Hello,

We sell charging equipment to housing associations and small car parks. We now need a wall-mounted charging station for electric cars, with a touchscreen and a fixed cable. We expect to sell 20,000 a year. It is a middle-priced product.

It must charge at 22 kW from a 400 V, 32 A three-phase supply for as long as the car asks, outdoors, from −25 to 40 °C. Electricians bring the supply in from below or from behind through M25 entries, and on weak supplies they limit the current to as little as 6 A. The site breaker lets a 6 kA fault through. The station must itself detect 6 mA of DC leakage.

The station goes between door frames and pipes, so it may be at most 250 mm wide, 190 mm high with its cable entries, and 130 mm deep. The cable and anything mounted apart from the station don't count. Enclosure ratings are IP54 and IK10, and opening it must need a tool. Drivers start a charge by screen, card or phone; the screen should measure at least 6 inches.

The cable must be at least 4.5 m long and be stored off the ground. Its connector is type 2 to IEC 62196-2, weighs under 500 g without cable, and is parked and taken with one hand. It must not drop out when somebody brushes the cable.

People are rough. The station must survive a 100 N pull on the cable and a 100 N push down on its top. The connector must survive a 5 kN car wheel and, when locked in the car, a 750 N pull.

We assemble and test in our own works. Around us are the usual suppliers to an electrical manufacturer: sheet metal, castings, machining, plastics, rubber, glass, circuit boards and cable sets.

Regards,
Purchasing

**Design reasoning**

## What 32 A and rough hands ask for

Three phases at 400 V and 32 A give √3 × 400 × 32 = 22.2 kW. I estimate losses of 18 W. About 0.1 m² of free surface at 5.5 W/m²K then runs 33 K above the air, so a 40 °C day means 73 °C inside, in the shade. Sunshine comes on top and has still to be worked out. That is the hardest condition in the brief.

Five metres of cable weigh about 3 kg, so 30 N hangs on the station. A 100 N push on the front edge, 115 mm off the wall, tips the box about its lower edge, 110 mm below the top screw. That screw sees 100 × 115 / 110 = 105 N, and the cable in the saddle, at most 58 mm off the wall, adds up to 30 × 58 / 110 = 16 N. What the 8 mm anchor may carry in the weakest wall allowed must be settled with its maker before release.

## Where the cable, the connector and the mains go

| Choice | Taken | Alternative | Why it loses |
|---|---|---|---|
| Parking | separate 96 × 144 mm holder | socket in the station | beside the screen: 221 + 96 = 317 mm wide, limit 250; below it: 150 + 144 = 294 mm high, limit 190 |
| Split of the box | deep housing, shallow cover | back plate, deep cover | the coiled cable would hang on the part that unclips |
| Cable store | saddle on the housing's top | separate hook | one more piece to make and fix to the wall |
| Switching | relay soldered on a power board | modular contactor | eight more wired terminals, 160,000 a year |
| Closing | hooks, clips and one screw | screws all round | more bosses, and more screws on every service visit |

The rear of the housing is an arched saddle about 12 mm lower than the front. Three turns of roughly 1.5 m store the cable, with the lowest point some 400 mm below the station's centre.

The shell is plastic. It insulates, and it lets the radio and the card reader work through it, which a metal shell would hinder. A shallow dish on the right flank marks the reader.

## Four poles straight across one board

The power board lies 10 mm off the wall on five screws and eight plain posts. Supply terminals are on the left and outgoing ones on the right, and each pole's copper runs across at 13 mm pitch. Pours 9 mm wide leave 4 mm between poles. Four 70 µm layers give 9 × 4 × 0.07 = 2.5 mm² of copper, cooled by its area.

A four-pole relay switches the phases and neutral; its spring opens it if power fails. Earth runs through unswitched. All live conductors pass one leakage sensor, which drops the relay at 6 mA DC. A rotary switch sets 6 to 32 A. The interface board sits in the cover, 79 mm in front of the power board, on a 240 mm ribbon that allows the cover to be opened.

## A seam that seals and still opens

The housing's tongue presses a 3 mm sponge gasket to 2 mm. I estimate 60 N to close it, about 0.067 MPa over 900 mm² of tongue edge. Two square hooks at the top carry the cover. Six clips with 45° backs hold the sides and the bottom, and let go when the lower edge is pulled. One screw from below locks it.

The hooks engage by only 0.6 mm, so a push on the top wall could free them. Beside each hook a rib of the housing therefore meets a stay of the cover after about 0.1 mm.

## Screen behind glass

A 7-inch display sits behind 3 mm toughened glass, which is bonded to the frame with 1 mm foam tape. A steel channel and a soft pad press the display forward, so dimensional spread goes into foam and not into the glass.

## A connector that gets driven over

Contact order comes from depth. The spring bands grip at 17.5 mm under the rim for earth, 20.5 for the live poles and 25.5 for the pilots. For pins of equal reach, earth makes 3 mm before the phases and the pilots break 5 mm before them.

The nose has a notch on top and a slot in each flank for the car's locking pin. At 750 N the bridge ahead of one slot shears at 750 / (2 × 7 × 4.2) = 13 MPa.

Resin fills only the cup round the sockets' backs and stands 4 mm over the highest crimp. Filling the whole handle would add some 140 g to an estimated 384 g and break the 500 g limit. Ring frames in the handle shells carry the wheel instead, and two slots drain the handle.

Eight frames in each shell would be stressed to an estimated 95 MPa of 110, a thin margin where a crack could lay live parts bare. Each shell therefore has sixteen. The eight between the deeper ones are shallower, to stay clear of the cores, and I estimate that they take 30% of the load. That leaves 0.7 × 95 = 67 MPa, for 11 g more in the two shells.

## Parking without a moving latch

The connector lies on a 27° cradle. Its drooping handle tips the nose up, which keeps the notch 2.9 mm deep on a fixed catch. Lifting the handle 8° frees it. There is no spring to freeze or wear.

## Materials and processes at 20,000 a year

| Pieces | Material | Process | What it asks of the shape |
|---|---|---|---|
| Housing, cover frame, plug holder | PC V0 | injection moulding | draft, even walls, cored bosses; slides for the housing's barbs |
| Nose, handle shells, cable clamp | PA6-GF30 V0 | injection moulding | draft, short core pins |
| Trim rim | ABS | moulding, chrome plating | rounded front edge |
| Light pipe | PC | injection moulding | flange at the parting |
| Gasket, tape, display pad | foam | steel-rule die | webs of about 3 mm or more |
| Display retainer | galvanised steel DX51D | progressive stamping | round corners, two plain bends |
| Grommets, screw caps, cable boot | EPDM | compression moulding | parting off the sealing faces |
| Contacts | copper ETP | turning, silver plating | bar sizes, stock drills |
| Potting | polyurethane | pouring | sockets tight in their seats |
| Boards | FR4 | etching, placing, soldering | wide pours, room round screws |

Bought parts are the display, glass, card reader, spring bands, coding resistor, M25 gland, screws, anchors, cables and the boards' components.

## Order of assembly

1. Bond rim, tape, glass and light pipe to the frame. Add display, pad, retainer, gasket and interface board.
2. Fit grommets, gland, power board and reader to the housing.
3. Thread the boot on the cable, fit the bands into the contacts, crimp these on the cores, solder the resistor, press on the nose, pot it and close the handle.
4. Connect and clamp the cable, then test.
5. On site, screw housing and holder to the wall, cap the screws, wire the supply, plug in the ribbon, clip on the cover and drive its screw.

## Verdict on each target

| Target | Verdict |
|---|---|
| 250 × 190 × 130 mm | met: 221 × 170 × 115 with the gland |
| 22 kW from −25 to 40 °C | **missed at the hot end**: a thermistor lowers the current on hot days; cold end to be tested, and the display's rated range to be checked against −25 °C and against 73 °C plus sunshine |
| Limit down to 6 A | to be tested: switch from 6 to 32 A |
| M25 from below or behind | met: 25.3 mm holes |
| 6 mA DC detection, 6 kA fault | to be tested |
| IP54, IK10 | to be tested; 3 mm glass is unproven at IK10, and if it breaks, thicker glass can use the 130 − 115 = 15 mm of spare depth |
| Tool to open | met: one locking screw |
| Screen of 6 inches; screen, card or phone | size met: 7 inches; starting by screen, card reader and radio to be tested |
| Cable of 4.5 m, off the ground | met: 5 m, if the station's centre hangs well above 400 mm |
| Type 2 connector | to be gauged; pin-out and lock openings to be checked against the standard before tooling |
| Under 500 g | estimated 384 g, to be weighed |
| One-handed parking, no dropping out | **missed**: an estimated 4 N outward on the boot frees it, which a brushed cable may well exceed; one-handed parking to be tested |
| 100 N cable pull | to be tested |
| 100 N on top | to be tested; estimated to use 0.2 to 0.3 of the hooks' 0.6 mm |
| 5 kN wheel | to be tested; estimated 67 MPa of 110 |
| 750 N on the locked connector | 13 MPa at the slot; whole connector to be tested |
| Middle price | not costed |

Other points are open too. The interface board's regulators reach an estimated 117 °C of 125 on a hot day in the shade, too close for an estimate. The core under the holder's catch leans only 0.55° and needs a hardened, replaceable insert. The drilling patterns for relay and sensors must be fixed to the chosen makes before the power board is released.

## Still to be changed

The model below doesn't have these three changes yet, and all hold up its release:

1. Plug holder: add a rubber pad under the connector's nose, which tips down when the handle is lifted. Trials with a brushed cable and a one-handed driver must set its stiffness, also at −25 °C, where rubber hardens and ice may form under it.
2. Power board: cut the 18 W with thicker copper and a lower-resistance relay until 32 A holds at 40 °C in the sun, and enlarge the box within its limits if that falls short. Each watt saved takes off 33 / 18 = 1.8 K, at the price of a dearer board.
3. Interface board: give the regulators more copper to cool them, or choose a type that loses less.

design.py (build123d, millimetres) builds the pieces and their assembly, and ends with product, the parts list, where each made piece names the folder of its shop programs. Its other words: bodies: what moves as one, the first standing still; joins: how the copies of a body hold; joints: a tree, each at 0 in the pose drawn; after: joints that move first; holds_by: the pair that keeps a setting, or hand, or load; order: each copy with the way it comes from, and how far; show: about six seconds of the product at work; stands: false if it is held, hung or bolted down; mounted: what a wall, door or bench holds; comes_out: pulls right out; in_place: wound, tied or threaded where it sits; yearly: how many are made in a year; spec: the ratings, loads, sizes and flows of such a product; turn: leaves its place by turning; harnesses: wires and cables with their ends, holds and runs, cut to length. Part 1 of 2:

FILE: design.py
"""Wall-mounted 22 kW vehicle charger with touchscreen, tethered type 2 connector and plug holder."""
from collections import namedtuple
from functools import cache
from math import atan2, cos, degrees, hypot, pi, radians, sin, sqrt, tan

from build123d import *


# Charger pieces: X to the right, Y up, Z out of the wall.
WIDTH, HEIGHT, DEPTH = 221, 150, 115
TOP_R, SIDE_R, CORNER_R = 560, 320, 18
ARCH_TOP, ARCH_R, ARCH_CORNER_R = 64, 170, 45  # the rear is an arched saddle for the coiled cable
ARCH_Z, SHOULDER_Z, SEAM_Z = 34, 58, 95
WALL, TAPER, BACK_R = 3, tan(radians(2.5)), 5
SKIRT_OUT, SKIRT_IN, TONGUE_OUT, TONGUE_IN = 0.25, 2.55, 2.8, 4.4  # lap joint, inward from the outline
TONGUE_Z, GROOVE_Z, GROOVE_IN, RIB_Z, GASKET_H = 105.5, 107.5, 6.2, 104, 3  # gasket squeezed by a third
CLIP_X, CLIP_Y, CLIP_W, CLIP_Z, CLIP_L, CLIP_TIP = 44, 22, 16, 99, 3.5, 2
STAY_X, STAY_Y, STAY_L, STAY_PLAY = 32, 67.9, 8, 0.15  # beside each hook the top wall bears on a stay of the cover
SKIRT_Z = SEAM_Z + 0.3  # overtravel for the clips; the gasket pushes the cover back onto them
SKIRT_BEVEL = 0.7  # fills the corner at the skirt's root
LOCK_Z, LOCK_Y, BUMP_H = 100, -74.2, 3  # cover screw and its boss
RIM_W, RIM_Z = 2.5, 109.5
GLASS_T, GLASS_IN, TAPE_T, PLATE_T = 3, 3, 1, 2.5
FACE_Z = DEPTH - GLASS_T - TAPE_T
PLATE_Z = FACE_Z - PLATE_T
WINDOW, LAMP, LAMP_D = (156, 94, 3), (76, 53), 3.6
CARD_SPOT_D, CARD_SPOT_Z = 10, 48
CARD_SPOT = Pos(WIDTH / 2 - SKIRT_OUT - (SEAM_Z - CARD_SPOT_Z) * TAPER, -3, CARD_SPOT_Z) * Rot(0, 92.5, 0)

# Inside of the cover
DISPLAY, SENSOR, DISPLAY_T, DISPLAY_Y, DISPLAY_ROOM, FLEX_X = (165, 103), (154.6, 92.6, 3), 5.5, -2, 0.4, -24
PAD, PAD_W, PAD_T = (140, 36), 5.5, 5  # soft open-cell foam, squeezed by 30%
RETAINER, RETAINER_T, RETAINER_LIP, RETAINER_R, RETAINER_Z = (190, 40), 0.8, 4.2, 1, 102
RETAINER_WINDOW, RETAINER_WINDOW_X = (50, 20, 4), -12
RETAINER_SCREWS = [(x, y) for x in (-89, 89) for y in (-12, 12)]
BOARD_T, BOSS_D, PILOT_D, CLEAR_D = 1.6, 6.6, 2.4, 3.4
UI_CENTRE, UI_SIZE, UI_Z = (48, 0), (68, 127), 92
UI_SCREWS = [(x, y) for x in (22, 62) for y in (-58.5, 58.5)]

# Inside of the housing
POWER_Z, POWER_INSET, POWER_LOW, POWER_RIGHT, POWER_STEPS = 10, 8.5, -44, 95.5, [(-31, -36), (78, -39)]
POWER_SCREWS = [(-72, 28), (80, 28), (-15, 48), (-26, -39), (91, -18.5)]
POWER_POSTS = [(-44, -18.5), (-44, 7.5), (-83, -12), (20, -38), (20, -5.5), (65, -40), (75, -18.5), (75, 7.5)]
WALL_SCREWS, WELL_D, WELL_Z = [(0, 45), (-87, -49), (87, -49)], 13, 13
BAY_Y, BAY_W, BAY_Z, ENTRY_Z, ENTRY_PITCH, ENTRY_D = -65, 126, 50, 26, 42, 25.3  # M25 gland holes in the underside
BAY = Pos(0, BAY_Y, ENTRY_Z) * Rot(91, 0, 0)  # outer face of the entry wall, with its draft
SUPPLY, DATA, OUTLET = (BAY * Pos(k * ENTRY_PITCH, 0) for k in (-1, 0, 1))
RECESS_R, RECESS_Z = 16.5, 2.5  # keeps the rear grommet clear of the wall
REAR_ENTRY = Pos(-47, -45, RECESS_Z) * Rot(180, 0, 0)  # closed by its grommet's skin in place of a knock-out
CABLE_D, CABLE_GRIP_D, SUPPLY_D = 17, 15.6, 15  # tethered cable, the bore that grips it and the supply cable
CABLE_L, TURNS, HANG, COIL_W, COIL_Z = 5000, 3, 400, 440, 46
CLAMP, CLAMP_SPAN, CLAMP_W, CLAMP_T = Pos(ENTRY_PITCH, -49.2, ENTRY_Z), 31, 8, 3.5
READER, READER_AT, GUIDE_Z = (BOARD_T, 40, 64), (99, -10, 30), 50

# Terminals and sockets on the boards
LANES = {"PE": -38, "N": -25, "L1": 14, "L2": 1, "L3": -12}  # y of each pole's copper across the power board
INPUTS = {net: (-3 if net == "PE" else -37, y) for net, y in LANES.items()}
OUTPUTS = {"PE": (72, LANES["PE"]), **{net: (82, LANES[net]) for net in ("N", "L1", "L2", "L3")}, "CP": (70, 28)}
RIBBON_X, RIBBON_Y, JACK = (-40, 40), 36, (31, 48.5)
RIBBON_NETS = ["+12V", "+12V", "GND", "GND", "STATUS", "COMMAND", "CARD_TX", "CARD_RX", "+3V3", "GND"]
READER_NETS = ["+3V3", "GND", "CARD_TX", "CARD_RX"]

# Plug holder
HOLDER_W, HOLDER_H, HOLDER_D = 96, 144, 80
MOUTH_W, MOUTH_TOP, MOUTH_R, HOLDER_WALL, HOLDER_SKIN = 92, 51, 25, 3.5, 2
TROUGH_R, TROUGH_Y, POCKET_R = 51.5, 9, 1.2
SLOPE, STEEP, BLEND_R = 27, 68, 12  # the trough eases into a cradle between two steep falls
HOLDER_SCREWS, SEAT_D, SEAT_Z = [(-21.5, 23), (21.5, 23)], 14, 4
CATCH_W, CATCH_Y, CATCH_Z, CATCH_RECESS, ROOF_Y = 11.5, 33.5, 48, (5, 8), MOUTH_TOP - HOLDER_WALL - 1

# Connector, IEC 62196-2 type 2 female; Z runs from its face into the handle
WELL_R, WELL_FLAT, WELL_DEPTH, TUBE_Z = 25.9, 18.9, 35.5, 8
EARTH_Z, LIVE_Z, PILOT_Z = 10, 13, 20  # mouths of the sockets: earth makes first and breaks last, the pilot breaks first
# Seen on its face, flat up, with +X to the left: CP PP / N PE L1 / L3 L2
POWER_PINS = {"PE": (0, 0, EARTH_Z), "N": (16, 0, LIVE_Z), "L1": (-16, 0, LIVE_Z), "L2": (-8, -13.9, LIVE_Z), "L3": (8, -13.9, LIVE_Z)}
SIGNAL_PINS = {"CP": (8, 11.2, PILOT_Z), "PP": (-8, 11.2, PILOT_Z)}
Socket = namedtuple("Socket", "tube pin bore depth groove band strip leaves body length barrel wire core")
POWER = Socket(tube=13.8, pin=6, bore=6.4, depth=23, groove=7.2, band=12, strip=0.2, leaves=12, body=9, length=27, barrel=5.5, wire=3.6, core=4.8)
SIGNAL = Socket(tube=9.3, pin=3, bore=3.4, depth=13, groove=4, band=8, strip=0.1, leaves=8, body=5.6, length=17, barrel=2.8, wire=1.3, core=2.3)
SOCKETS = [(size, *place) for size, pins in ((POWER, POWER_PINS), (SIGNAL, SIGNAL_PINS)) for place in pins.values()]
LAND, LEAD_IN, EDGE, BARREL_L, CRIMP_DEPTH = 1.5, 0.4, 0.3, 12, 9
NOSE_R, NOSE_FLAT, NOSE_L = 30.2, 23.2, WELL_DEPTH + WALL
NECK_R, KEY_W, FLANGE_Z, NOSE_END = 27.5, 2.5, NOSE_L + WALL, NOSE_L + 2 * WALL
CUP_R, CUP_Z, RESIN_Z, FLOOR_R = NECK_R - WALL, 57, 56, 1  # the resin stands 4 over the highest barrel
NOTCH, NOTCH_Z = (17, 3, 10), 7  # for the holder's catch and for a car that locks from above
LOCK_SLOT = (6, NOTCH[2], 2)  # through each flank, level with the notch, for a car that locks from the side with a 4 mm pin
HEAD_R, GRIP_R, SHELL_T, BELLY_Z, BEND_Z, BEND_R, BEND, GRIP_L = 33, 20, 2.5, 55, 108, 50, 22, 85
GRIP = Pos(0, -BEND_R, BEND_Z) * Rot(BEND, 0, 0) * Pos(0, BEND_R, 0)
SHELL_SCREWS = [at * Rot(0, 90, 90 * s) for s in (-1, 1) for at in (Pos(0, s * 25.5, 63), GRIP * Pos(0, s * 13.8, 62))]  # X points to the near wall
SHELL_Z, SHELL_SEAT, SHELL_BOSS_R, GRIP_RIBS = NOSE_L + 0.2, 3.5, 4.7, (53, 71)
SHELL_PILOTS, SHELL_SILLS = (15.5, 10.5) * 2, (11, 7) * 2
HEAD_FRAMES = {71: 19.5, 77: 19, 83: 15.5, 89: 15, 95: 12, 100.5: 12.5, 106: 10.5}  # z and bore; the frames bear a car's wheel
GRIP_FRAMES = {-3: 10.5, 4: 12, 11: 10.5, 18: 12, 25: 10.5, 32: 12, 39: 10.5, 44: 12}  # every second frame is shallower, clear of the cores
BEND_FRAME, BEND_FRAME_R = Pos(0, -BEND_R, BEND_Z) * Rot(8, 0, 0) * Pos(0, BEND_R, 0), 13
DRAINS, DRAIN = [GRIP * Pos(-0.3, 1 - GRIP_R, z) for z in (49, 78)], (2.2, 5, 5)  # slots in the lower seam
BOOT_R, BOOT_L = 11.5, 30
BELLY_R = ((BEND_Z - BELLY_Z) ** 2 + (HEAD_R - GRIP_R) ** 2) / (4 * (HEAD_R - GRIP_R))
DROOP = 8  # the parked handle rocks this far on its belly, which lifts the notch onto the catch
PARKED = Pos(0, CATCH_Y, CATCH_Z) * Rot(SLOPE + DROOP, 0, 0) * Pos(0, NOTCH[1] - NOSE_FLAT - 0.1, -NOTCH_Z)
FULCRUM = PARKED * Pos(0, BELLY_R - HEAD_R, BELLY_Z) * Rot(-DROOP, 0, 0)
CRADLE = (FULCRUM * Pos(0, -BELLY_R - 0.03)).position

# Places on the wall
CHARGER = Location((0, 0, 156.5), (90, 0, 0))  # heights count from the parked connector's boot
HOLDER = CHARGER * Pos(260, 0)
PLUG = HOLDER * PARKED
UP = (Align.CENTER, Align.CENTER, Align.MIN)
DOWN = (Align.CENTER, Align.CENTER, Align.MAX)


def corner(inset, top, top_r, r):
    """Ends of the corner arc that is tangent to the bowed side and to a bowed top."""
    side, crown = Vector(WIDTH / 2 - SIDE_R, 0), Vector(0, top - top_r)
    a, b, span = SIDE_R - r, top_r - r, (crown - side).length
    along, way = (a * a - b * b + span * span) / (2 * span), (crown - side) / span
    centre = side + way * along + Vector(-way.Y, way.X) * sqrt(a * a - along * along)
    return [centre + (centre - hub).normalized() * (r - inset) for hub in (side, crown)]


def outline(inset, z=0, arch=0):
    """The bowed outline, drawn in by inset; arch runs from 0 at the front to 1 at the saddle."""
    top, top_r, r = HEIGHT / 2 + (ARCH_TOP - HEIGHT / 2) * arch, 1 / ((1 - arch) / TOP_R + arch / ARCH_R), CORNER_R + (ARCH_CORNER_R - CORNER_R) * arch
    right = [(p.X, -p.Y) for p in corner(inset, HEIGHT / 2, TOP_R, CORNER_R)[::-1]] + [(p.X, p.Y) for p in corner(inset, top, top_r, r)]
    points = right + [(-x, y) for x, y in right[::-1]] + right[:1]
    with BuildSketch(Plane.XY.offset(z)) as sketch:
        with BuildLine():
            for start, end, radius in zip(points, points[1:], (CORNER_R, SIDE_R, r, top_r, r, SIDE_R, CORNER_R, TOP_R)):
                RadiusArc(start, end, inset - radius)
        make_face()
    return sketch.sketch.face()


def slab(*rows, ruled=True):
    """A solid through outlines, each given as (inset, z, arch)."""
    return Solid.make_loft([outline(*row).outer_wire() for row in rows], ruled)


@cache
def shell_body(wall=0):
    """The housing's form up to the seam, or what lies a wall's thickness inside it."""
    def row(z, arch):
        return SKIRT_OUT + wall + (SEAM_Z - z) * TAPER, z, arch

    blend = [row(ARCH_Z + 0.6 * wall + (SHOULDER_Z - ARCH_Z) * k / 12, (1 + cos(pi * k / 12)) / 2) for k in range(13)]
    with BuildPart() as body:
        add(slab(row(wall, 1), blend[0]))
        fillet(body.faces().sort_by(Axis.Z)[0].edges(), BACK_R - wall)
        add(slab(*blend, ruled=False))
        add(slab(blend[-1], (SKIRT_OUT + (TONGUE_IN - SKIRT_OUT) * wall / WALL, SEAM_Z)))
    return body.part


def bosses(places, root, tip, d=BOSS_D, pilot=PILOT_D):
    """Drafted bosses from the face at root to tip, cored down to that face."""
    with BuildPart() as made:
        with BuildSketch(Plane.XY.offset(tip)):
            with Locations(*places):
                Circle(d / 2)
        extrude(amount=abs(root - tip), dir=(0, 0, root - tip), taper=-0.7)
        if pilot:
            with BuildSketch(Plane.XY.offset(tip)):
                with Locations(*places):
                    Circle(pilot / 2)
            extrude(amount=abs(root - tip), dir=(0, 0, root - tip), taper=0.5, mode=Mode.SUBTRACT)
    return made.part


def rib(x, y, length, width, root, tip, draft=0.7):
    """A drafted block, length by width at its tip."""
    grow = 2 * abs(tip - root) * tan(radians(draft))
    return Solid.make_loft([Wire.make_rect(length + g, width + g, Plane((x, y, z))) for g, z in ((grow, root), (0, tip))], True)


def at_clips(outer, inner, width, draft=0):
    """What lies at the eight clips of the band between two slabs."""
    with BuildPart() as band:
        add(outer)
        add(inner, mode=Mode.SUBTRACT)
        with BuildSketch(Plane.XY.offset(SEAM_Z)):
            with GridLocations(2 * CLIP_X, 0, 2, 1):
                Rectangle(width, HEIGHT)
            with GridLocations(0, 2 * CLIP_Y, 1, 2):
                Rectangle(WIDTH, width)
        extrude(amount=DEPTH - SEAM_Z, taper=-draft, mode=Mode.INTERSECT)
    return band.part


def barbs():
    """Two square hooks at the top; the other six have 45 degree backs and let go when the cover's lower edge is pulled."""
    lead_in, tongue = [(CLIP_TIP, CLIP_Z + 1), (TONGUE_OUT + 0.3, CLIP_Z + CLIP_L)], slab((TONGUE_OUT + 0.6, SEAM_Z), (TONGUE_OUT + 0.6, TONGUE_Z))
    hooks = at_clips(slab((CLIP_TIP, CLIP_Z), *lead_in), tongue, CLIP_W)
    clips = at_clips(slab((CLIP_TIP + 1.1, CLIP_Z - 0.5), (CLIP_TIP, CLIP_Z + 0.6), *lead_in), tongue, CLIP_W)
    return [*hooks.solids().sort_by(Axis.Y)[-2:], *clips.solids().sort_by(Axis.Y)[:-2]]


def clip_pockets():
    """Cored from the front, outside the gasket, by blades that shut off at 3 degrees; rim and tape hide them."""
    return at_clips(slab((CLIP_TIP - 0.05, CLIP_Z), (CLIP_TIP - 0.16, FACE_Z)), slab((SKIRT_IN + 0.1, CLIP_Z), (SKIRT_IN + 0.8, FACE_Z)), CLIP_W + 0.6, 3)


def stays():
    """Two ribs with a lead-in that back the housing's top wall, so that a load on it can't press the hooks out of their pockets."""
    with BuildPart() as made:
        add(rib(STAY_X, STAY_Y - STAY_PLAY - STAY_L / 2, 2, STAY_L, PLATE_Z, CLIP_Z - 0.5))
        tip = made.faces().sort_by(Axis.Z)[0]
        chamfer(tip.edges().sort_by(Axis.Y)[-1], 1.5, 2.5, reference=tip)
        mirror(about=Plane.YZ)
    return made.part


LOCK = Pos(0, LOCK_Y, LOCK_Z) * Rot(90, 0, 0)
CLAMP_SCREWS = [(CLAMP.position.X + s * CLAMP_SPAN / 2, CLAMP.position.Y) for s in (-1, 1)]


def entry_bay(wall=0):
    """The flat recess for the cable entries, grown by a wall's thickness."""
    with BuildPart() as bay:
        with BuildSketch(Plane(BAY).offset(-wall)):
            with Locations((0, BAY_Z - ENTRY_Z + wall)):
                Trapezoid(BAY_W + 2 * wall + 4, BAY_Z + 10, 88, align=(Align.CENTER, Align.MAX))
            fillet(vertices().group_by(Axis.Y)[-1], 6 + wall)
        extrude(amount=20, taper=-3)
    return bay.part


def make_housing():
    x, y, z = READER_AT
    with BuildPart() as room:
        add(shell_body(WALL))
        add(slab((TONGUE_IN, SEAM_Z), (TONGUE_IN - 0.12, TONGUE_Z + 1)))
        add(entry_bay(WALL), mode=Mode.SUBTRACT)
        fillet(room.edges().sort_by_distance((0, BAY_Y + WALL, WALL))[0], WALL / 2)  # foot of the entry wall
        add(rib(0, LOCK_Y + 3, 8.5, 14.6, BAY_Z, LOCK_Z + 3.5), mode=Mode.SUBTRACT)  # carries the cover screw
        for s in (-1, 1):  # ribs that bear on the cover's stays
            add(rib(s * STAY_X, STAY_Y + WALL, 1.5, 2 * WALL, ARCH_Z, RIB_Z - 0.5, 0.55), mode=Mode.SUBTRACT)
        for s in (-1, 1):  # card reader's guides
            add(rib(x, y + s * READER[1] / 2, 4.4, 3.2, 0, GUIDE_Z), mode=Mode.SUBTRACT)
            add(rib(x + 4, y + s * READER[1] / 2, 8, 1.2, 0, GUIDE_Z), mode=Mode.SUBTRACT)
        add(rib(x, y, BOARD_T + 0.3, READER[1] + 0.5, GUIDE_Z + 1, z))
    with BuildPart() as housing:
        add(shell_body())
        add(slab((TONGUE_OUT, SEAM_Z), (TONGUE_OUT + 0.12, TONGUE_Z)))
        add(barbs())
        add(entry_bay(), mode=Mode.SUBTRACT)
        add(room, mode=Mode.SUBTRACT)
        with BuildSketch(Plane(LOCK).offset(-7.5)):  # groove for the opening tool
            with Locations((0, SEAM_Z + 1 - LOCK_Z)):
                Rectangle(3.5, SEAM_Z - BAY_Z + 4, align=(Align.CENTER, Align.MAX))
        extrude(amount=10, taper=-1.5, mode=Mode.SUBTRACT)
        with Locations(LOCK):
            Cylinder(PILOT_D / 2, 8.8, align=DOWN, mode=Mode.SUBTRACT)
        with Locations(CARD_SPOT):  # shallow dish over the card reader
            Cone(CARD_SPOT_D / 2 - 1.5, CARD_SPOT_D / 2 + 1.5, 1, mode=Mode.SUBTRACT)
        with Locations(REAR_ENTRY):
            add(turned((0, -WALL), (RECESS_R + 1.5, -WALL), (RECESS_R + 2.5, 0), (0, 0)))
            Cone(RECESS_R, RECESS_R + 0.2, RECESS_Z, align=UP, mode=Mode.SUBTRACT)
        with Locations(SUPPLY, DATA, OUTLET, REAR_ENTRY):
            Cylinder(ENTRY_D / 2, 3 * WALL, mode=Mode.SUBTRACT)
        add(bosses(POWER_SCREWS, WALL, POWER_Z))
        add(bosses(POWER_POSTS, WALL, POWER_Z, 2.5, 0))
        add(bosses(WALL_SCREWS, WALL, WELL_Z, WELL_D + 3.6, WELL_D))
        add(rib(CLAMP.position.X, CLAMP.position.Y, CLAMP_SPAN - 5, 2, WALL, ENTRY_Z))  # cable saddle
        add(bosses(CLAMP_SCREWS, WALL, ENTRY_Z, 7.4, 2.8))
        floor = housing.faces().sort_by_distance((0, 0, WALL))[0]
        fillet(floor.inner_wires().sort_by_distance(CLAMP.position)[0].edges(), WALL / 2)  # root of the saddle and its bosses
        with Locations(CLAMP):
            Cylinder(CABLE_D / 2, CLAMP_W, rotation=(90, 0, 0), mode=Mode.SUBTRACT)
        with Locations(*WALL_SCREWS):
            Cylinder(3.3, WALL, align=UP, mode=Mode.SUBTRACT)
    return housing.part


def make_cover_frame():
    with BuildPart() as frame:
        add(slab((SKIRT_OUT, SEAM_Z), (SKIRT_OUT + 0.15, RIM_Z)))
        add(slab((RIM_W + 0.1, RIM_Z), (RIM_W + 0.15, FACE_Z)))
        with BuildSketch(Plane(LOCK).offset(-0.3)):  # flared boss round the cover screw
            Ellipse(17, 9)
        with BuildSketch(Plane(LOCK).offset(HEIGHT / 2 + BUMP_H + LOCK_Y)):
            Ellipse(4.6, 4.3)
        loft()
        split(bisect_by=Plane.XY.offset(SKIRT_Z))
        add(slab((SKIRT_IN, SEAM_Z), (SKIRT_IN + 0.15, GROOVE_Z - SKIRT_BEVEL), (SKIRT_IN + 0.15 + SKIRT_BEVEL, GROOVE_Z)), mode=Mode.SUBTRACT)
        add(slab((GROOVE_IN + 0.1, RIB_Z), (GROOVE_IN, GROOVE_Z)))  # inner wall of the gasket's groove
        add(slab((GROOVE_IN + 1.5, RIB_Z), (GROOVE_IN + 1.6, PLATE_Z)), mode=Mode.SUBTRACT)
        add(stays())
        for s in (-1, 1):  # display pocket
            add(rib(s * (DISPLAY[0] / 2 + DISPLAY_ROOM + 1), DISPLAY_Y, 1.5, 36, PLATE_Z, RIB_Z))
            add(rib(-20, DISPLAY_Y + s * (DISPLAY[1] / 2 + DISPLAY_ROOM + 1), 60, 1.5, PLATE_Z, RIB_Z))
        add(rib(READER_AT[0], READER_AT[1], 6, 1.5, PLATE_Z, READER_AT[2] + READER[2] + 0.7))  # keeps the reader in
        add(bosses(RETAINER_SCREWS, PLATE_Z, RETAINER_Z))
        add(bosses(UI_SCREWS, PLATE_Z, UI_Z))
        with BuildSketch(Plane.XY.offset(PLATE_Z)):
            with Locations(*RETAINER_SCREWS):
                Circle(PILOT_D / 2)
        extrude(amount=1.3, mode=Mode.SUBTRACT)
        with BuildSketch(Plane.XY.offset(PLATE_Z)):
            with Locations((0, DISPLAY_Y)):
                Rectangle(DISPLAY[0] + 2 * DISPLAY_ROOM, DISPLAY[1] + 2 * DISPLAY_ROOM)
            with Locations(LAMP):
                Circle(LAMP_D / 2 + 0.1)
        extrude(amount=PLATE_T, mode=Mode.SUBTRACT)
        add(clip_pockets(), mode=Mode.SUBTRACT)
        with Locations(LOCK):
            Cylinder(3.3, 2 * BUMP_H, align=UP, mode=Mode.SUBTRACT)
            Cylinder(CLEAR_D / 2, WALL, align=DOWN, mode=Mode.SUBTRACT)
    return frame.part


def make_trim_rim():
    with BuildPart() as rim:
        add(slab((0, RIM_Z), (0.15, DEPTH)))
        fillet(rim.faces().sort_by(Axis.Z)[-1].edges(), 1.5)
        add(slab((RIM_W - 0.1, RIM_Z), (RIM_W, DEPTH)), mode=Mode.SUBTRACT)
    return rim.part


def make_front_glass():
    with BuildPart() as glass:
        extrude(outline(GLASS_IN), GLASS_T)
    return glass.part


def make_bonding_tape():
    with BuildPart() as tape:
        with BuildSketch():
            add(outline(RIM_W + 0.2))  # the rim locates it
            RectangleRounded(*WINDOW, mode=Mode.SUBTRACT)
            with Locations(LAMP):
                Circle(LAMP_D / 2 + 0.2, mode=Mode.SUBTRACT)
        extrude(amount=TAPE_T)
    return tape.part


def make_gasket():
    with BuildPart() as gasket:  # self-adhesive closed-cell EPDM sponge: about 60 N shuts the cover on it
        with BuildSketch():
            add(outline(TONGUE_OUT))
            add(outline(GROOVE_IN - 0.2), mode=Mode.SUBTRACT)
        extrude(amount=GASKET_H)
    return gasket.part


def make_light_pipe():
    with BuildPart() as pipe:
        Cone(LAMP_D / 2, LAMP_D / 2 - 0.05, PLATE_T + TAPE_T - 0.4, align=UP)
        Cone(LAMP_D / 2 - 0.3, LAMP_D / 2, PLATE_Z - UI_Z - 3, align=DOWN)
        Cylinder(3, 1.5, align=DOWN)
    return pipe.part


def make_display():
    with BuildPart() as display:
        with Locations((0, DISPLAY_Y)):
            Box(*DISPLAY, DISPLAY_T, align=DOWN)
        with BuildSketch():  # touch sensor, against the glass
            RectangleRounded(*SENSOR)
        extrude(amount=TAPE_T)
        with Locations((FLEX_X - 3, 0, -DISPLAY_T)):  # socket of the flat cable
            Box(6, 16, 2, align=DOWN)
    return display.part


def make_display_pad():
    with BuildPart() as pad:
        with BuildSketch():
            RectangleRounded(*PAD, 4)
            RectangleRounded(PAD[0] - 2 * PAD_W, PAD[1] - 2 * PAD_W, 3, mode=Mode.SUBTRACT)
        extrude(amount=PAD_T)
    return pad.part


def make_display_retainer():
    length, width = RETAINER
    with BuildPart() as retainer:
        with BuildSketch(Plane.YZ):
            with Locations((0, RETAINER_LIP)):
                RectangleRounded(width, 2 * RETAINER_LIP, RETAINER_R + RETAINER_T)
                RectangleRounded(width - 2 * RETAINER_T, 2 * (RETAINER_LIP - RETAINER_T), RETAINER_R, mode=Mode.SUBTRACT)
        extrude(amount=length / 2, both=True)
        split(bisect_by=Plane.XY.offset(RETAINER_LIP), keep=Keep.BOTTOM)
        with BuildSketch():
            with Locations((RETAINER_WINDOW_X, 0)):
                RectangleRounded(*RETAINER_WINDOW)
            with Locations(*RETAINER_SCREWS):
                Circle(CLEAR_D / 2)
        extrude(amount=RETAINER_T, mode=Mode.SUBTRACT)
    return retainer.part


def make_interface_board():
    with BuildPart() as board:
        with BuildSketch():
            with Locations(UI_CENTRE):
                RectangleRounded(*UI_SIZE, 6)
            with Locations(*UI_SCREWS):
                Circle(CLEAR_D / 2, mode=Mode.SUBTRACT)
            with Locations(JACK), Locations((-6.35, 1.27), (-6.35, -10.16)):  # pegs of the RJ45 socket
                Circle(3.25 / 2, mode=Mode.SUBTRACT)
        extrude(amount=BOARD_T)
    return board.part


def make_power_board():
    with BuildPart() as board:
        with BuildSketch():
            add(outline(POWER_INSET, 0, 1))
            with Locations((POWER_RIGHT, POWER_LOW)):
                Rectangle(WIDTH, HEIGHT, align=(Align.MAX, Align.MIN), mode=Mode.INTERSECT)
            for step, side in zip(POWER_STEPS, (Align.MAX, Align.MIN)):  # clear the rear entry and the wall screws
                with Locations(step):
                    RectangleRounded(WIDTH, HEIGHT, 2, align=(side, Align.MAX), mode=Mode.SUBTRACT)
            with Locations((0, WALL_SCREWS[0][1] + WELL_D)):
                SlotCenterToCenter(2 * WELL_D, WELL_D + 5, rotation=90, mode=Mode.SUBTRACT)
            with Locations(*POWER_SCREWS):
                Circle(CLEAR_D / 2, mode=Mode.SUBTRACT)
        extrude(amount=BOARD_T)
    return board.part


def make_card_reader():
    with BuildPart() as reader:
        Box(*READER, align=UP)
        with Locations((-BOARD_T / 2 - 3, 8, READER[2] - 8)):  # socket
            Box(6, 10, 4.5)
    return reader.part


def make_cable_clamp():
    with BuildPart() as clamp:
        with BuildSketch():
            SlotCenterToCenter(CLAMP_SPAN, CLAMP_W)
        extrude(amount=CLAMP_T, taper=1)
        with BuildSketch():
            with Locations((CABLE_GRIP_D / 2 - 1, 0)):
                Trapezoid(CLAMP_W - 0.5, CLAMP_T + 1, 82, rotation=-90, align=(Align.CENTER, Align.MIN))
        revolve(axis=Axis((0, 0, 0), (0, -1, 0)), revolution_arc=180)
        Cylinder(CABLE_D / 2, CLAMP_W / 2, rotation=(90, 0, 0), mode=Mode.SUBTRACT)
        with Locations((0, 0, CABLE_GRIP_D - CABLE_D)):  # a tooth at each side of the saddle bites the jacket
            Cylinder(CABLE_D / 2, 2 * CLAMP_W, rotation=(90, 0, 0), mode=Mode.SUBTRACT)
        with GridLocations(CLAMP_SPAN, 0, 2, 1):
            Hole(2)
    return clamp.part


def turned(*profile, arc=360):
    """A solid of revolution about Z from (radius, z) corners; half a turn lies toward +X."""
    with BuildPart() as solid:
        with BuildSketch(Plane.YZ):
            Polygon(*profile, align=None)
        revolve(axis=Axis((0, 0, 0), (0, 0, -1)), revolution_arc=arc)
    return solid.part


def grommet(cables, d, skin=1):
    """M25 grommet; a skin closes each cable hole until the fitter slits it."""
    r = ENTRY_D / 2 + 0.3
    with BuildPart() as made:
        add(turned((0, 2), (r + 2, 2), (r + 3, 0), (r, 0), (r, -WALL), (r + 1.5, -WALL), (r - 0.5, -WALL - 2.5), (r - 2.2, -WALL - 2.5), (r - 2.2, -1), (0, -1)))
        with Locations((0, 0, 2 - skin)), PolarLocations(5.5 if cables > 1 else 0, cables):
            Cylinder(d / 2, 3, align=DOWN, mode=Mode.SUBTRACT)
    return made.part


def make_supply_grommet():
    return grommet(1, SUPPLY_D - 1.5)  # stretched over the jacket of fixed wiring, which is clipped to the wall


def make_data_grommet():
    return grommet(3, 5.5)


def make_screw_cap():
    r, ring = WELL_D / 2, WELL_D / 2 + 0.4  # its sealing ring is squeezed in the well
    return turned((0, 1.5), (r + 1.5, 1.5), (r + 1.5, 0), (r, 0), (r, -1.5), (ring, -2.3), (ring, -3), (r - 0.5, -4.5), (r - 2, -4.5), (r - 2.2, 0), (0, 0))


def holder_outline(inset, z, width=MOUTH_W, top=MOUTH_TOP, r=MOUTH_R):
    half, low = width / 2 - inset, (width - HOLDER_H) / 2
    with BuildSketch(Plane.XY.offset(z)) as sketch:
        with BuildLine():
            FilletPolyline((half, low), (half, top - inset), (-half, top - inset), (-half, low), radius=r - inset)
            CenterArc((0, low), half, 180, 180)
        make_face()
    return sketch.sketch.face()


def holder_body(wall=0):
    """The holder's form from the oval on the wall to its mouth, or what lies a wall's thickness inside it."""
    with BuildPart() as body:
        loft([holder_outline(wall, 0, HOLDER_W, HOLDER_H / 2, HOLDER_W / 2 - 1), holder_outline(wall + 1, HOLDER_D)], ruled=True)
    return body.part


def knee(y, z):
    """Where the steep fall through (y, z) meets the cradle."""
    steep, slope = tan(radians(STEEP)), tan(radians(SLOPE))
    run = (y - CRADLE.Y + (z - CRADLE.Z) * slope) / (steep - slope)
    return y - run * steep, z + run


def trough(wall):
    """All that lies above the trough, which falls from the back wall to the foot of the mouth."""
    foot, fall = HOLDER_WALL + 2 - HOLDER_H / 2, 5 * tan(radians(STEEP))
    back, front = (TROUGH_Y + fall, WALL - 5), (foot - fall, HOLDER_D + 5)
    with BuildPart() as above:
        with BuildLine(Plane.YZ):
            FilletPolyline(back, knee(*back), knee(*front), front, radius=BLEND_R)
        with BuildSketch(Plane((0, *back))):
            SlotOverall(2 * HOLDER_H, 2 * TROUGH_R, rotation=90, align=(Align.MIN, Align.CENTER))
        sweep(normal=(0, 0, 1))
    return Pos(0, -wall, -wall) * above.part


def holder_pocket(wall=0):
    """The socket for the connector, grown by a wall's thickness."""
    inset = HOLDER_WALL + 1 - wall
    with BuildPart() as pocket:
        loft([holder_outline(inset + 0.8, 0 if wall else WALL), holder_outline(inset, HOLDER_D)], ruled=True)
        add(trough(0.9 * wall), mode=Mode.INTERSECT)
        if not wall:
            fillet(pocket.edges() - pocket.faces().sort_by(Axis.Z)[-1].edges(), POCKET_R)
    return pocket.part


def catch_window(depth):
    """The opening in the back through which the catch is moulded."""
    return rib(0, (CATCH_Y + ROOF_Y) / 2 - 0.1, CATCH_W + 0.6, ROOF_Y - CATCH_Y + 0.2, 0, depth, 0.55)


CATCH_ROOT = (PARKED * Pos(0, NOSE_FLAT + 2, NOTCH_Z)).position


def make_plug_holder():
    with BuildPart() as hollow:  # cored out from the wall side
        add(rib(0, 0, HOLDER_W, HOLDER_H, 0, HOLDER_D - 3))
        add(holder_body(HOLDER_SKIN), mode=Mode.INTERSECT)
        fillet(hollow.faces().sort_by(Axis.Z)[-1].edges(), POCKET_R)
        add(holder_pocket(HOLDER_SKIN), mode=Mode.SUBTRACT)
        add(rib(0, ROOF_Y, CATCH_W + 6, 4.5, HOLDER_D, 0, 0.55), mode=Mode.SUBTRACT)
        add(trough(0.7 * HOLDER_SKIN) & rib(0, MOUTH_TOP - (MOUTH_R + HOLDER_H) / 2, HOLDER_W, HOLDER_H, HOLDER_D, HOLDER_D / 2 + 5, 3), mode=Mode.SUBTRACT)
    with BuildPart() as catch:  # its underside leads the nose down, and its tip hooks into the notch
        with BuildSketch(Plane.YZ):
            Polygon((CATCH_Y, CATCH_Z), (CATCH_ROOT.Y, CATCH_ROOT.Z), (ROOF_Y + 1, CATCH_ROOT.Z), (ROOF_Y + 1, HOLDER_D - 0.5), (CATCH_Y + 0.6, HOLDER_D - 0.5), align=None)
        extrude(amount=CATCH_W, both=True)
        add(rib(0, ROOF_Y, CATCH_W - 0.3, MOUTH_TOP, CATCH_Z - 1, HOLDER_D, 0.6), mode=Mode.INTERSECT)
        add(rib(0, ROOF_Y - CATCH_RECESS[1] / 2, *CATCH_RECESS, CATCH_ROOT.Z + 4, HOLDER_D, -1), mode=Mode.SUBTRACT)
    with BuildPart() as holder:
        add(holder_body())
        fillet(holder.faces().sort_by(Axis.Z)[-1].edges(), 1.5)
        add(holder_pocket(), mode=Mode.SUBTRACT)
        add(hollow, mode=Mode.SUBTRACT)
        add(catch_window(CATCH_ROOT.Z), mode=Mode.SUBTRACT)
        add(catch)
        add(bosses(HOLDER_SCREWS, WALL, SEAT_Z + 1, SEAT_D, 0))
        with Locations(*[(x, y, SEAT_Z) for x, y in HOLDER_SCREWS]):
            add(turned((0, 2), (5.8, 2), (5.8, 0), (5, 0), (2.7, -2.3), (2.7, -SEAT_Z), (0, -SEAT_Z)), mode=Mode.SUBTRACT)
    return holder.part


def lock_slots():
    """The two side locking slots of a type 2 connector; the car's pin bears on their front ends."""
    with BuildPart() as slots:
        with BuildSketch(Plane.YZ.offset(WELL_R - 0.4)):
            with Locations((0, NOTCH_Z)):
                RectangleRounded(*LOCK_SLOT, align=(Align.CENTER, Align.MIN))
        extrude(amount=2 * WALL, taper=-1)
        mirror(about=Plane.YZ)
    return slots.part


def make_connector_nose():
    with BuildPart() as nose:
        Cone(NOSE_R, NOSE_R + 0.5, WELL_DEPTH, align=UP)
        add(rib(0, NOSE_FLAT + 10, 2 * NOSE_R, 20, WELL_DEPTH, 0, -0.55), mode=Mode.SUBTRACT)
        chamfer(nose.faces().sort_by(Axis.Z)[0].edges(), 1)
        with BuildSketch(Plane.XY.offset(WELL_DEPTH)):
            Circle(WELL_R - 0.1)
            split(bisect_by=Plane.XZ.offset(0.1 - WELL_FLAT))
        extrude(amount=WELL_DEPTH, dir=(0, 0, -1), taper=-0.55, mode=Mode.SUBTRACT)
        add(turned((0, WELL_DEPTH), (NOSE_R + 0.5, WELL_DEPTH), (NOSE_R + 0.6, NOSE_L), (NECK_R, NOSE_L + 0.1), (NECK_R, FLANGE_Z), (NOSE_R, FLANGE_Z + 0.1), (NOSE_R, NOSE_END),
                   (CUP_R + 2.3, NOSE_END), (CUP_R + 2.1, CUP_Z), (CUP_R + 0.2, CUP_Z), (CUP_R, NOSE_L), (0, NOSE_L)))
        for z in (WELL_DEPTH, NOSE_L):  # floors of the well and the cup
            fillet(nose.faces().filter_by(Plane.XY).sort_by_distance((0, 0, z))[0].edges(), FLOOR_R)
        for size, x, y, z in SOCKETS:
            tube, mouth, seat = size.tube / 2, size.pin / 2 + 0.25, size.body / 2 - 0.03  # the socket wedges in its seat and shuts the resin out
            with Locations((x, y)):
                add(turned((0, TUBE_Z), (tube - 0.17, TUBE_Z), (tube + 0.13, WELL_DEPTH), (0, WELL_DEPTH)))
                add(turned((0, TUBE_Z), (mouth + (z - TUBE_Z) / 100, TUBE_Z), (mouth, z), (seat, z), (seat, z + size.pin), (seat + (NOSE_L - z - size.pin) / 100, NOSE_L), (0, NOSE_L)), mode=Mode.SUBTRACT)
        with Locations((0, NOSE_FLAT, NOTCH_Z)):
            Box(NOTCH[0], 2 * NOTCH[1], NOTCH[2], align=UP, mode=Mode.SUBTRACT)
        add(lock_slots(), mode=Mode.SUBTRACT)
        with Locations((0, 0, FLANGE_Z)), PolarLocations(NECK_R + WALL, 2):  # keyways against turning in the handle
            Box(2 * WALL, KEY_W + 0.2, WALL, align=UP, mode=Mode.SUBTRACT)
    return nose.part


def contact(size):
    """A closed sleeve with a groove for its lamella band, and a crimp barrel."""
    end, bore = size.length + BARREL_L, size.bore / 2
    with BuildPart() as made:
        Cylinder(size.body / 2, size.length, align=UP)
        Cylinder(size.barrel / 2, end, align=UP)
        chamfer(made.edges().filter_by(GeomType.CIRCLE).sort_by(Axis.Z)[::3], EDGE)
        Cylinder(bore, size.depth, align=UP, mode=Mode.SUBTRACT)
        Cone(bore + LEAD_IN, bore, LEAD_IN, align=UP, mode=Mode.SUBTRACT)
        with Locations((0, 0, LAND)):
            Cylinder(size.groove / 2, size.band, align=UP, mode=Mode.SUBTRACT)
        with Locations((0, 0, end)):
            Cylinder(size.wire / 2, CRIMP_DEPTH, align=DOWN, mode=Mode.SUBTRACT)
    return made.part


def make_power_contact():
    return contact(POWER)


def make_signal_contact():
    return contact(SIGNAL)


def lamella(size):
    """A rolled, waisted band of spring leaves; the pin presses each leaf out by its own thickness."""
    ring, waist, half = size.groove / 2, size.pin / 2, size.band / 2 - 0.1
    outside = [(ring, -half), (ring, 1 - half), (waist, -0.5), (waist, 0.5), (ring, half - 1), (ring, half)]
    with BuildPart() as band:
        add(turned(*outside, *[(r - size.strip, z) for r, z in outside[::-1]]))
        with PolarLocations(waist, size.leaves):
            Box(2, 0.4, 2 * half - 2, mode=Mode.SUBTRACT)
        with Locations((waist, 0)):  # open seam
            Box(2, 0.4, size.band, mode=Mode.SUBTRACT)
    return band.part


def make_power_lamella():
    return lamella(POWER)


def make_signal_lamella():
    return lamella(SIGNAL)


PP_X, PP_Y, _ = SIGNAL_PINS["PP"]
PP_GAP = hypot(PP_X, PP_Y) - (POWER.barrel + SIGNAL.barrel) / 2
RESISTOR = Rot(0, 0, degrees(atan2(PP_Y, PP_X))) * Pos((POWER.barrel + PP_GAP) / 2, 0, FLANGE_Z)


def make_potting():
    """Resin in the nose's cup: it seals and holds the sockets, their crimps, the cores' ends and the resistor."""
    with BuildPart() as resin:
        add(turned((0, NOSE_L), (CUP_R, NOSE_L), (CUP_R + 0.2, CUP_Z), (0, CUP_Z)))
        fillet(resin.faces().sort_by(Axis.Z)[0].edges(), FLOOR_R)
        split(bisect_by=Plane.XY.offset(RESIN_Z), keep=Keep.BOTTOM)
        for size, x, y, z in SOCKETS:
            with Locations((x, y, z)):
                for d, length in ((size.body, size.length), (size.barrel, size.length + BARREL_L), (size.core, BARREL_L if (x, y) == (PP_X, PP_Y) else CUP_Z)):
                    Cylinder(d / 2, length, align=UP, mode=Mode.SUBTRACT)
        with Locations(RESISTOR * Pos(0, 0, 1.9)):  # the resistor's room
            Box(PP_GAP + 2, 2.4, 6.2, mode=Mode.SUBTRACT)
    return resin.part


def make_coding_resistor():
    reach = PP_GAP / 2 - 0.3
    with BuildPart() as resistor:
        Cylinder(1.2, 6.3, rotation=(0, 90, 0))
        with BuildLine(Plane.XZ):  # leads, bent to lie along the two barrels
            FilletPolyline((-reach, 5), (-reach, 0), (reach, 0), (reach, 5), radius=0.6)
        with BuildSketch(Plane((-reach, 0, 5))):
            Circle(0.3)
        sweep()
    return resistor.part


@cache
def handle_body(wall=0):
    """The +X half of the handle, or of what lies a wall's thickness inside it."""
    head, grip, front, tail = HEAD_R - wall, GRIP_R - wall, NOSE_L + 1.2 * wall, GRIP_L - wall
    with BuildPart() as body:
        with BuildSketch(Plane.YZ):
            with BuildLine():
                Polyline((grip, BEND_Z), (0, BEND_Z), (0, front - 2), (head, front - wall / 15), (head, BELLY_Z))
                waist = ((head + grip) / 2, (BELLY_Z + BEND_Z) / 2)
                TangentArc((head, BELLY_Z), waist, tangent=(0, 1))
                TangentArc((grip, BEND_Z), waist, tangent=(0, -1))
            make_face()
        revolve(axis=Axis((0, 0, 0), (0, 0, -1)), revolution_arc=180)
        revolve(body.faces().sort_by(Axis.Z)[-1], Axis((0, -BEND_R, BEND_Z), (1, 0, 0)), BEND)
        with Locations(GRIP):
            add(turned((0, 0), (grip, 0), (grip, tail - 3), (grip - 2, tail - 0.5), (0, tail + 0.9), arc=180))
    return body.part


def seam_lip(inner, outer, height):
    """A strip along the handle's seam between two depths in its wall."""
    with BuildPart() as lip:
        add(handle_body(outer))
        add(handle_body(inner), mode=Mode.SUBTRACT)
        extrude(lip.faces().filter_by(Plane.YZ), height, both=True, mode=Mode.REPLACE)
    return lip.part


def lug(r, z):
    """A drafted round about a handle screw, drawn out sideways through the wall."""
    with BuildPart() as made:
        with BuildSketch(Plane.XY.offset(z)):
            SlotCenterPoint((GRIP_R / 2, 0), (0, 0), 2 * r)
        extrude(amount=HEAD_R, taper=-0.7)
    return made.part


def handle_shell(screw_heads):
    """Half of the handle: the half with the screw heads has a rebate, the other its lip."""
    def ring(bore, wall, z):
        return turned((bore, z), (wall, z - 0.45), (wall, z + 1.85), (bore, z + 1.4), arc=180)

    boss = lug(SHELL_BOSS_R, 0) if screw_heads else bosses([(0, 0)], HEAD_R, 0, pilot=0) + rib(BOSS_D, 0, 2 * BOSS_D, SHELL_T, HEAD_R, 0)
    with BuildPart() as fittings:
        add([ring(bore, bore + 12, z) for z, bore in HEAD_FRAMES.items()])
        add([GRIP * ring(bore, GRIP_R, z) for z, bore in GRIP_FRAMES.items()])
        add(BEND_FRAME * ring(BEND_FRAME_R, GRIP_R, 0))
        if not screw_heads:  # notches lead water to the drains
            add(seam_lip(SHELL_T + 3, SHELL_T + 0.3, 2), mode=Mode.SUBTRACT)
        add(ring(CUP_R + 2.6, HEAD_R - 1, NOSE_END + 0.4))  # backs the nose's flange
        with Locations(GRIP):
            add([ring(CABLE_GRIP_D / 2, GRIP_R - 1, z) for z in GRIP_RIBS])  # grip the cable's jacket
        with Locations((NECK_R + 2.2, 0, FLANGE_Z - 1)):  # key
            Box(4, KEY_W, WALL + 2, align=UP)
        add([place * boss for place in SHELL_SCREWS])
        add(handle_body(1.5), mode=Mode.INTERSECT)
    with BuildPart() as shell:
        add(handle_body())
        add(handle_body(SHELL_T), mode=Mode.SUBTRACT)
        add(fittings)
        split(bisect_by=Plane(Pos(0, 0, SHELL_Z) * Rot(0, -0.7, 0)))  # drafted front face
        if screw_heads:
            add(seam_lip(SHELL_T + 0.15, 1.2, 1.4), mode=Mode.SUBTRACT)
        else:
            add(seam_lip(SHELL_T - 0.1, 1.35, 1.2))
            with Locations(*DRAINS):
                Box(*DRAIN, mode=Mode.SUBTRACT)
        with Locations((0, 0, NOSE_L)):
            Cylinder(NECK_R + 0.2, 2 * WALL + 1, mode=Mode.SUBTRACT)
        with Locations(GRIP * Pos(0, 0, GRIP_L)):
            Cylinder(BOOT_R - 0.4, 8, mode=Mode.SUBTRACT)
        for place, pilot, sill in zip(SHELL_SCREWS, SHELL_PILOTS, SHELL_SILLS):
            with Locations(place):
                if screw_heads:  # above its sill each well is open to the side, so that it leaves no feather edge
                    add(turned((0, 0), (CLEAR_D / 2 + 0.05, 0), (CLEAR_D / 2, SHELL_SEAT), (3.1, SHELL_SEAT), (3.2, sill), (0, sill)), mode=Mode.SUBTRACT)
                    add(lug(3.5, sill), mode=Mode.SUBTRACT)
                else:
                    Cone(PILOT_D / 2, PILOT_D / 2 - pilot / 100, pilot, align=UP, mode=Mode.SUBTRACT)
    return shell.part


def make_right_shell():
    return handle_shell(True)


def make_left_shell():
    return handle_shell(False).mirror(Plane.YZ)


def make_cable_boot():
    bore = CABLE_D / 2 - 0.4  # stretched over the jacket
    return turned((bore, -5), (BOOT_R + 2.5, -5), (BOOT_R + 2.5, -2.8), (BOOT_R, -2.8), (BOOT_R, 0), (BOOT_R + 2, 0), (bore + 1.5, BOOT_L), (bore, BOOT_L))


def hexagon(flats, z, height):
    with BuildPart() as made:
        with BuildSketch(Plane.XY.offset(z)):
            RegularPolygon(flats / 2, 6, major_radius=False)
        extrude(amount=height)
        Hole(12.5)
    return made.part


def make_cable_gland():
    bore = CABLE_D / 2
    with BuildPart() as gland:  # M25 x 1.5, tightened on the cable
        add(turned((bore + 0.4, -9), (12.5, -9), (12.5, 0), (14.8, 0), (14.8, 1), (13, 1), (13, 19), (14.4, 19), (14.4, 23), (13, 27.5), (10, 30), (bore, 30), (bore, 7), (bore + 0.4, 7)))
        add([hexagon(30, 1, 6), hexagon(30, 8, 11)])
    return gland.part


def make_gland_locknut():
    return hexagon(32, -WALL - 6, 6)


def make_screw(d, length):
    """Thread-forming pan head screw with a hexalobular recess"""
    with BuildPart() as screw:
        add(turned((0, -length), (0.1 * d, -length), (d / 2, 0.8 * d - length), (d / 2, 0), (0.95 * d, 0), (0.95 * d, 0.48 * d), (0.63 * d, 0.83 * d), (0, 0.83 * d)))
        with BuildSketch(Plane.XY.offset(0.83 * d)):
            RegularPolygon(0.42 * d, 6)
        extrude(amount=-0.45 * d, mode=Mode.SUBTRACT)
    return screw.part


def make_holder_screw():
    with BuildPart() as screw:
        add(turned((0, -40), (0.2, -40), (2.5, -34), (2.5, -2.5), (5, 0), (0, 0)))
        with BuildSketch():
            RegularPolygon(2.2, 6)
        extrude(amount=-2, mode=Mode.SUBTRACT)
    return screw.part


def make_wall_anchor():
    return turned((2, 0), (4, 0), (4, -36), (3.2, -40), (2, -40))

if __name__ == "__main__":
    screw8, screw12, screw16, screw50 = (make_screw(*size) for size in ((3, 8), (3, 12), (3.5, 16), (6, 50)))
    cap, anchor, holder_screw, supply_grommet = make_screw_cap(), make_wall_anchor(), make_holder_screw(), make_supply_grommet()
    power_contact, signal_contact, power_lamella, signal_lamella = make_power_contact(), make_signal_contact(), make_power_lamella(), make_signal_lamella()
    FLIP = Rot(180, 0, 0)
    assembly = Compound(children=[
        CHARGER * make_housing(),  # Housing-1
        CHARGER * make_cover_frame(),  # Cover frame-1
        CHARGER * make_trim_rim(),  # Trim rim-1
        CHARGER * Pos(0, 0, GROOVE_Z - GASKET_H) * make_gasket(),  # Gasket-1
        CHARGER * Pos(0, 0, FACE_Z) * make_bonding_tape(),  # Bonding tape-1
        CHARGER * Pos(0, 0, FACE_Z + TAPE_T) * make_front_glass(),  # Front glass-1
        CHARGER * Pos(*LAMP, PLATE_Z) * make_light_pipe(),  # Light pipe-1
        CHARGER * Pos(0, 0, FACE_Z) * make_display(),  # Display-1
        CHARGER * Pos(0, 0, RETAINER_Z) * make_display_pad(),  # Display pad-1
        CHARGER * Pos(0, 0, RETAINER_Z) * FLIP * make_display_retainer(),  # Display retainer-1
        *[CHARGER * Pos(x, y, RETAINER_Z - RETAINER_T) * FLIP * screw8 for x, y in RETAINER_SCREWS],  # Retainer screw
        CHARGER * Pos(0, 0, UI_Z) * FLIP * make_interface_board(),  # Interface board-1
        *[CHARGER * Pos(x, y, UI_Z - BOARD_T) * FLIP * screw8 for x, y in UI_SCREWS],  # Board screw
        CHARGER * Pos(0, 0, POWER_Z) * make_power_board(),  # Power board-1
        *[CHARGER * Pos(x, y, POWER_Z + BOARD_T) * screw8 for x, y in POWER_SCREWS],  # Board screw
        CHARGER * Pos(READER_AT) * make_card_reader(),  # Card reader-1
        *[CHARGER * entry * supply_grommet for entry in (SUPPLY, REAR_ENTRY)],  # Supply grommet
        CHARGER * DATA * make_data_grommet(),  # Data grommet-1
        CHARGER * OUTLET * make_cable_gland(),  # Cable gland-1
        CHARGER * OUTLET * make_gland_locknut(),  # Gland locknut-1
        CHARGER * CLAMP * make_cable_clamp(),  # Cable clamp-1
        *[CHARGER * Pos(x, y, ENTRY_Z + CLAMP_T) * screw16 for x, y in CLAMP_SCREWS],  # Clamp screw
        CHARGER * LOCK * screw8,  # Cover screw-1
        *[CHARGER * Pos(x, y, WALL) * screw50 for x, y in WALL_SCREWS],  # Wall screw
        *[CHARGER * Pos(x, y, WELL_Z) * cap for x, y in WALL_SCREWS],  # Screw cap
        *[CHARGER * Pos(x, y) * anchor for x, y in WALL_SCREWS],  # Wall anchor
        HOLDER * make_plug_holder(),  # Plug holder-1
        *[HOLDER * Pos(x, y, SEAT_Z) * holder_screw for x, y in HOLDER_SCREWS],  # Holder screw
        *[HOLDER * Pos(x, y) * anchor for x, y in HOLDER_SCREWS],  # Wall anchor
        PLUG * make_connector_nose(),  # Connector nose-1
        *[PLUG * Pos(place) * power_contact for place in POWER_PINS.values()],  # Power contact
        *[PLUG * Pos(place) * signal_contact for place in SIGNAL_PINS.values()],  # Signal contact
        *[PLUG * Pos(x, y, z + LAND + POWER.band / 2) * power_lamella for x, y, z in POWER_PINS.values()],  # Power lamella
        *[PLUG * Pos(x, y, z + LAND + SIGNAL.band / 2) * signal_lamella for x, y, z in SIGNAL_PINS.values()],  # Signal lamella
        PLUG * make_potting(),  # Potting-1
        PLUG * RESISTOR * make_coding_resistor(),  # Coding resistor-1
        PLUG * make_left_shell(),  # Left shell-1
        PLUG * make_right_shell(),  # Right shell-1
        *[PLUG * at * Pos(0, 0, SHELL_SEAT) * screw12 for at in SHELL_SCREWS],  # Handle screw
        PLUG * GRIP * Pos(0, 0, GRIP_L) * make_cable_boot(),  # Cable boot-1
    ])


def at(place, *point):
    return list((place * Pos(*point)).position)


def way(place, *direction):
    return list((place * Pos(*direction)).position - place.position)


def crown(start, x, y):
    """The crown of a core's arch from the cable's end to its terminal."""
    return at(CHARGER, (start.position.X + x) / 2, (start.position.Y + y) / 2, SHOULDER_Z)


def coil():
    """The charging cable's way from the gland to the parked connector; its turns are laid over the housing and settle in the saddle."""
    top, steps = HEIGHT / 2 + 2 * CABLE_D, 12
    turns = [(COIL_W / 2 * sin(2 * pi * k / steps), (top - HANG - (top + HANG) * cos(2 * pi * k / steps)) / 2, COIL_Z + CABLE_D * k / steps) for k in range(1, TURNS * steps + 1)]
    points = [(ENTRY_PITCH / 2, -HANG / 2, ENTRY_Z), (0, 60 - HANG, ENTRY_Z), *turns, (200, 100 - HANG, 220)]
    return [at(CHARGER, *point) for point in points] + [at(PLUG * GRIP, 0, 0, 2 * GRIP_L)]


def copies(name, last, first=1):
    return [f"{name}-{k}" for k in range(first, last + 1)]


def put(names, side, travel):
    return {"put": [names] if isinstance(names, str) else names, "from": side, "travel": travel}


MADE = {
    "Housing": ("PC V0", "#eceef1 plastic"), "Cover frame": ("PC V0", "#eceef1 plastic"), "Trim rim": ("ABS", "chrome"),
    "Bonding tape": ("foam", "#cfcfd1 plastic"), "Gasket": ("foam", "black rubber"),
    "Light pipe": ("PC", "#19e6b0 plastic"), "Display pad": ("foam", "black rubber"), "Display retainer": ("galvanised steel DX51D", "zinc steel"),
    "Interface board": ("FR4", "green plastic"), "Power board": ("FR4", "green plastic"), "Cable clamp": ("PA6-GF30 V0", "black plastic"),
    **dict.fromkeys(["Supply grommet", "Data grommet", "Screw cap", "Cable boot"], ("rubber EPDM", "black rubber")),
    "Plug holder": ("PC V0", "#eceef1 plastic"), "Connector nose": ("PA6-GF30 V0", "black plastic"), "Potting": ("cast polyurethane", "black plastic"),
    "Power contact": ("copper ETP", "silver"), "Signal contact": ("copper ETP", "silver"),
    "Left shell": ("PA6-GF30 V0", "dark grey plastic"), "Right shell": ("PA6-GF30 V0", "dark grey plastic"),
}
GLAND = {"bought": "polyamide cable gland M25 x 1.5 with locknut, for 17 mm cable in a 3 mm wall", "material": "PA6", "finish": "light grey plastic"}
FRONT, BACK = [0, -1, 0], [0, 1, 0]
BELOW, AHEAD, REAR, SIDE = way(CHARGER * BAY, 0, 0, 1), way(PLUG, 0, 0, -1), way(PLUG, 0, 0, 1), [1, 0, 0]
CONTACTS = copies("Power contact", 5) + copies("Signal contact", 2)
LAMELLAS = copies("Power lamella", 5) + copies("Signal lamella", 2)
LAMELLA = {"material": "beryllium copper", "finish": "silver", "flexible": True}
CORES = dict(zip(OUTPUTS, ["6 mm2 flex green-yellow", "6 mm2 flex blue", "6 mm2 flex brown", "6 mm2 flex black", "6 mm2 flex grey", "0.75 mm2 flex white"]))
AMPS = {"PE": 0, "N": 0, "L1": 32, "L2": 32, "L3": 32, "CP": 0.012}  # three-phase; a single-phase car puts 32 A on N and none on L2 and L3
MAINS = {net: net if net == "PE" else f"{net}_IN" for net in INPUTS}
UPWARD, DOWNWARD, TAIL = [0, 0, 1], [0, 0, -1], PLUG * GRIP

supply_cable = {  # the fitter's fixed wiring, out of the wall and through the slit skin of the rear grommet
    "name": "Supply cable", "after": "Screw cap-3",
    "ends": {"mains": {"by": "open", "at": at(CHARGER * REAR_ENTRY, 0, 0, 40), "out": FRONT},
             "inside": {"by": "strip", "at": at(CHARGER * REAR_ENTRY, 0, 0, -22), "along": BACK},
             **{f"{net} terminal": {"board": "Power board-1", "ref": f"J{k}", "out": FRONT, "amps": 41, "mm2": 6} for k, net in enumerate(INPUTS, 1)}},
    "holds": {"entry": {"by": "Supply grommet-2", "at": at(CHARGER * REAR_ENTRY, 0, 0, 0), "along": FRONT}},
    "runs": [["mains", 40, "entry", 22, "inside"],
             *[["inside", length, crown(REAR_ENTRY, *INPUTS[net]), f"{net} terminal"] for net, length in zip(INPUTS, (120, 95, 115, 105, 85))]],  # earth has the most slack
    "cables": [{"kind": "5x6 cable", "d": SUPPLY_D, "from": "mains", "to": "inside", "cores": [[MAINS[net], str(k), str(k), CORES[net], AMPS[net]] for k, net in enumerate(INPUTS, 1)]}],
    "wires": [[MAINS[net], f"inside.{k}", f"{net} terminal.1", CORES[net], AMPS[net]] for k, net in enumerate(INPUTS, 1)],
}
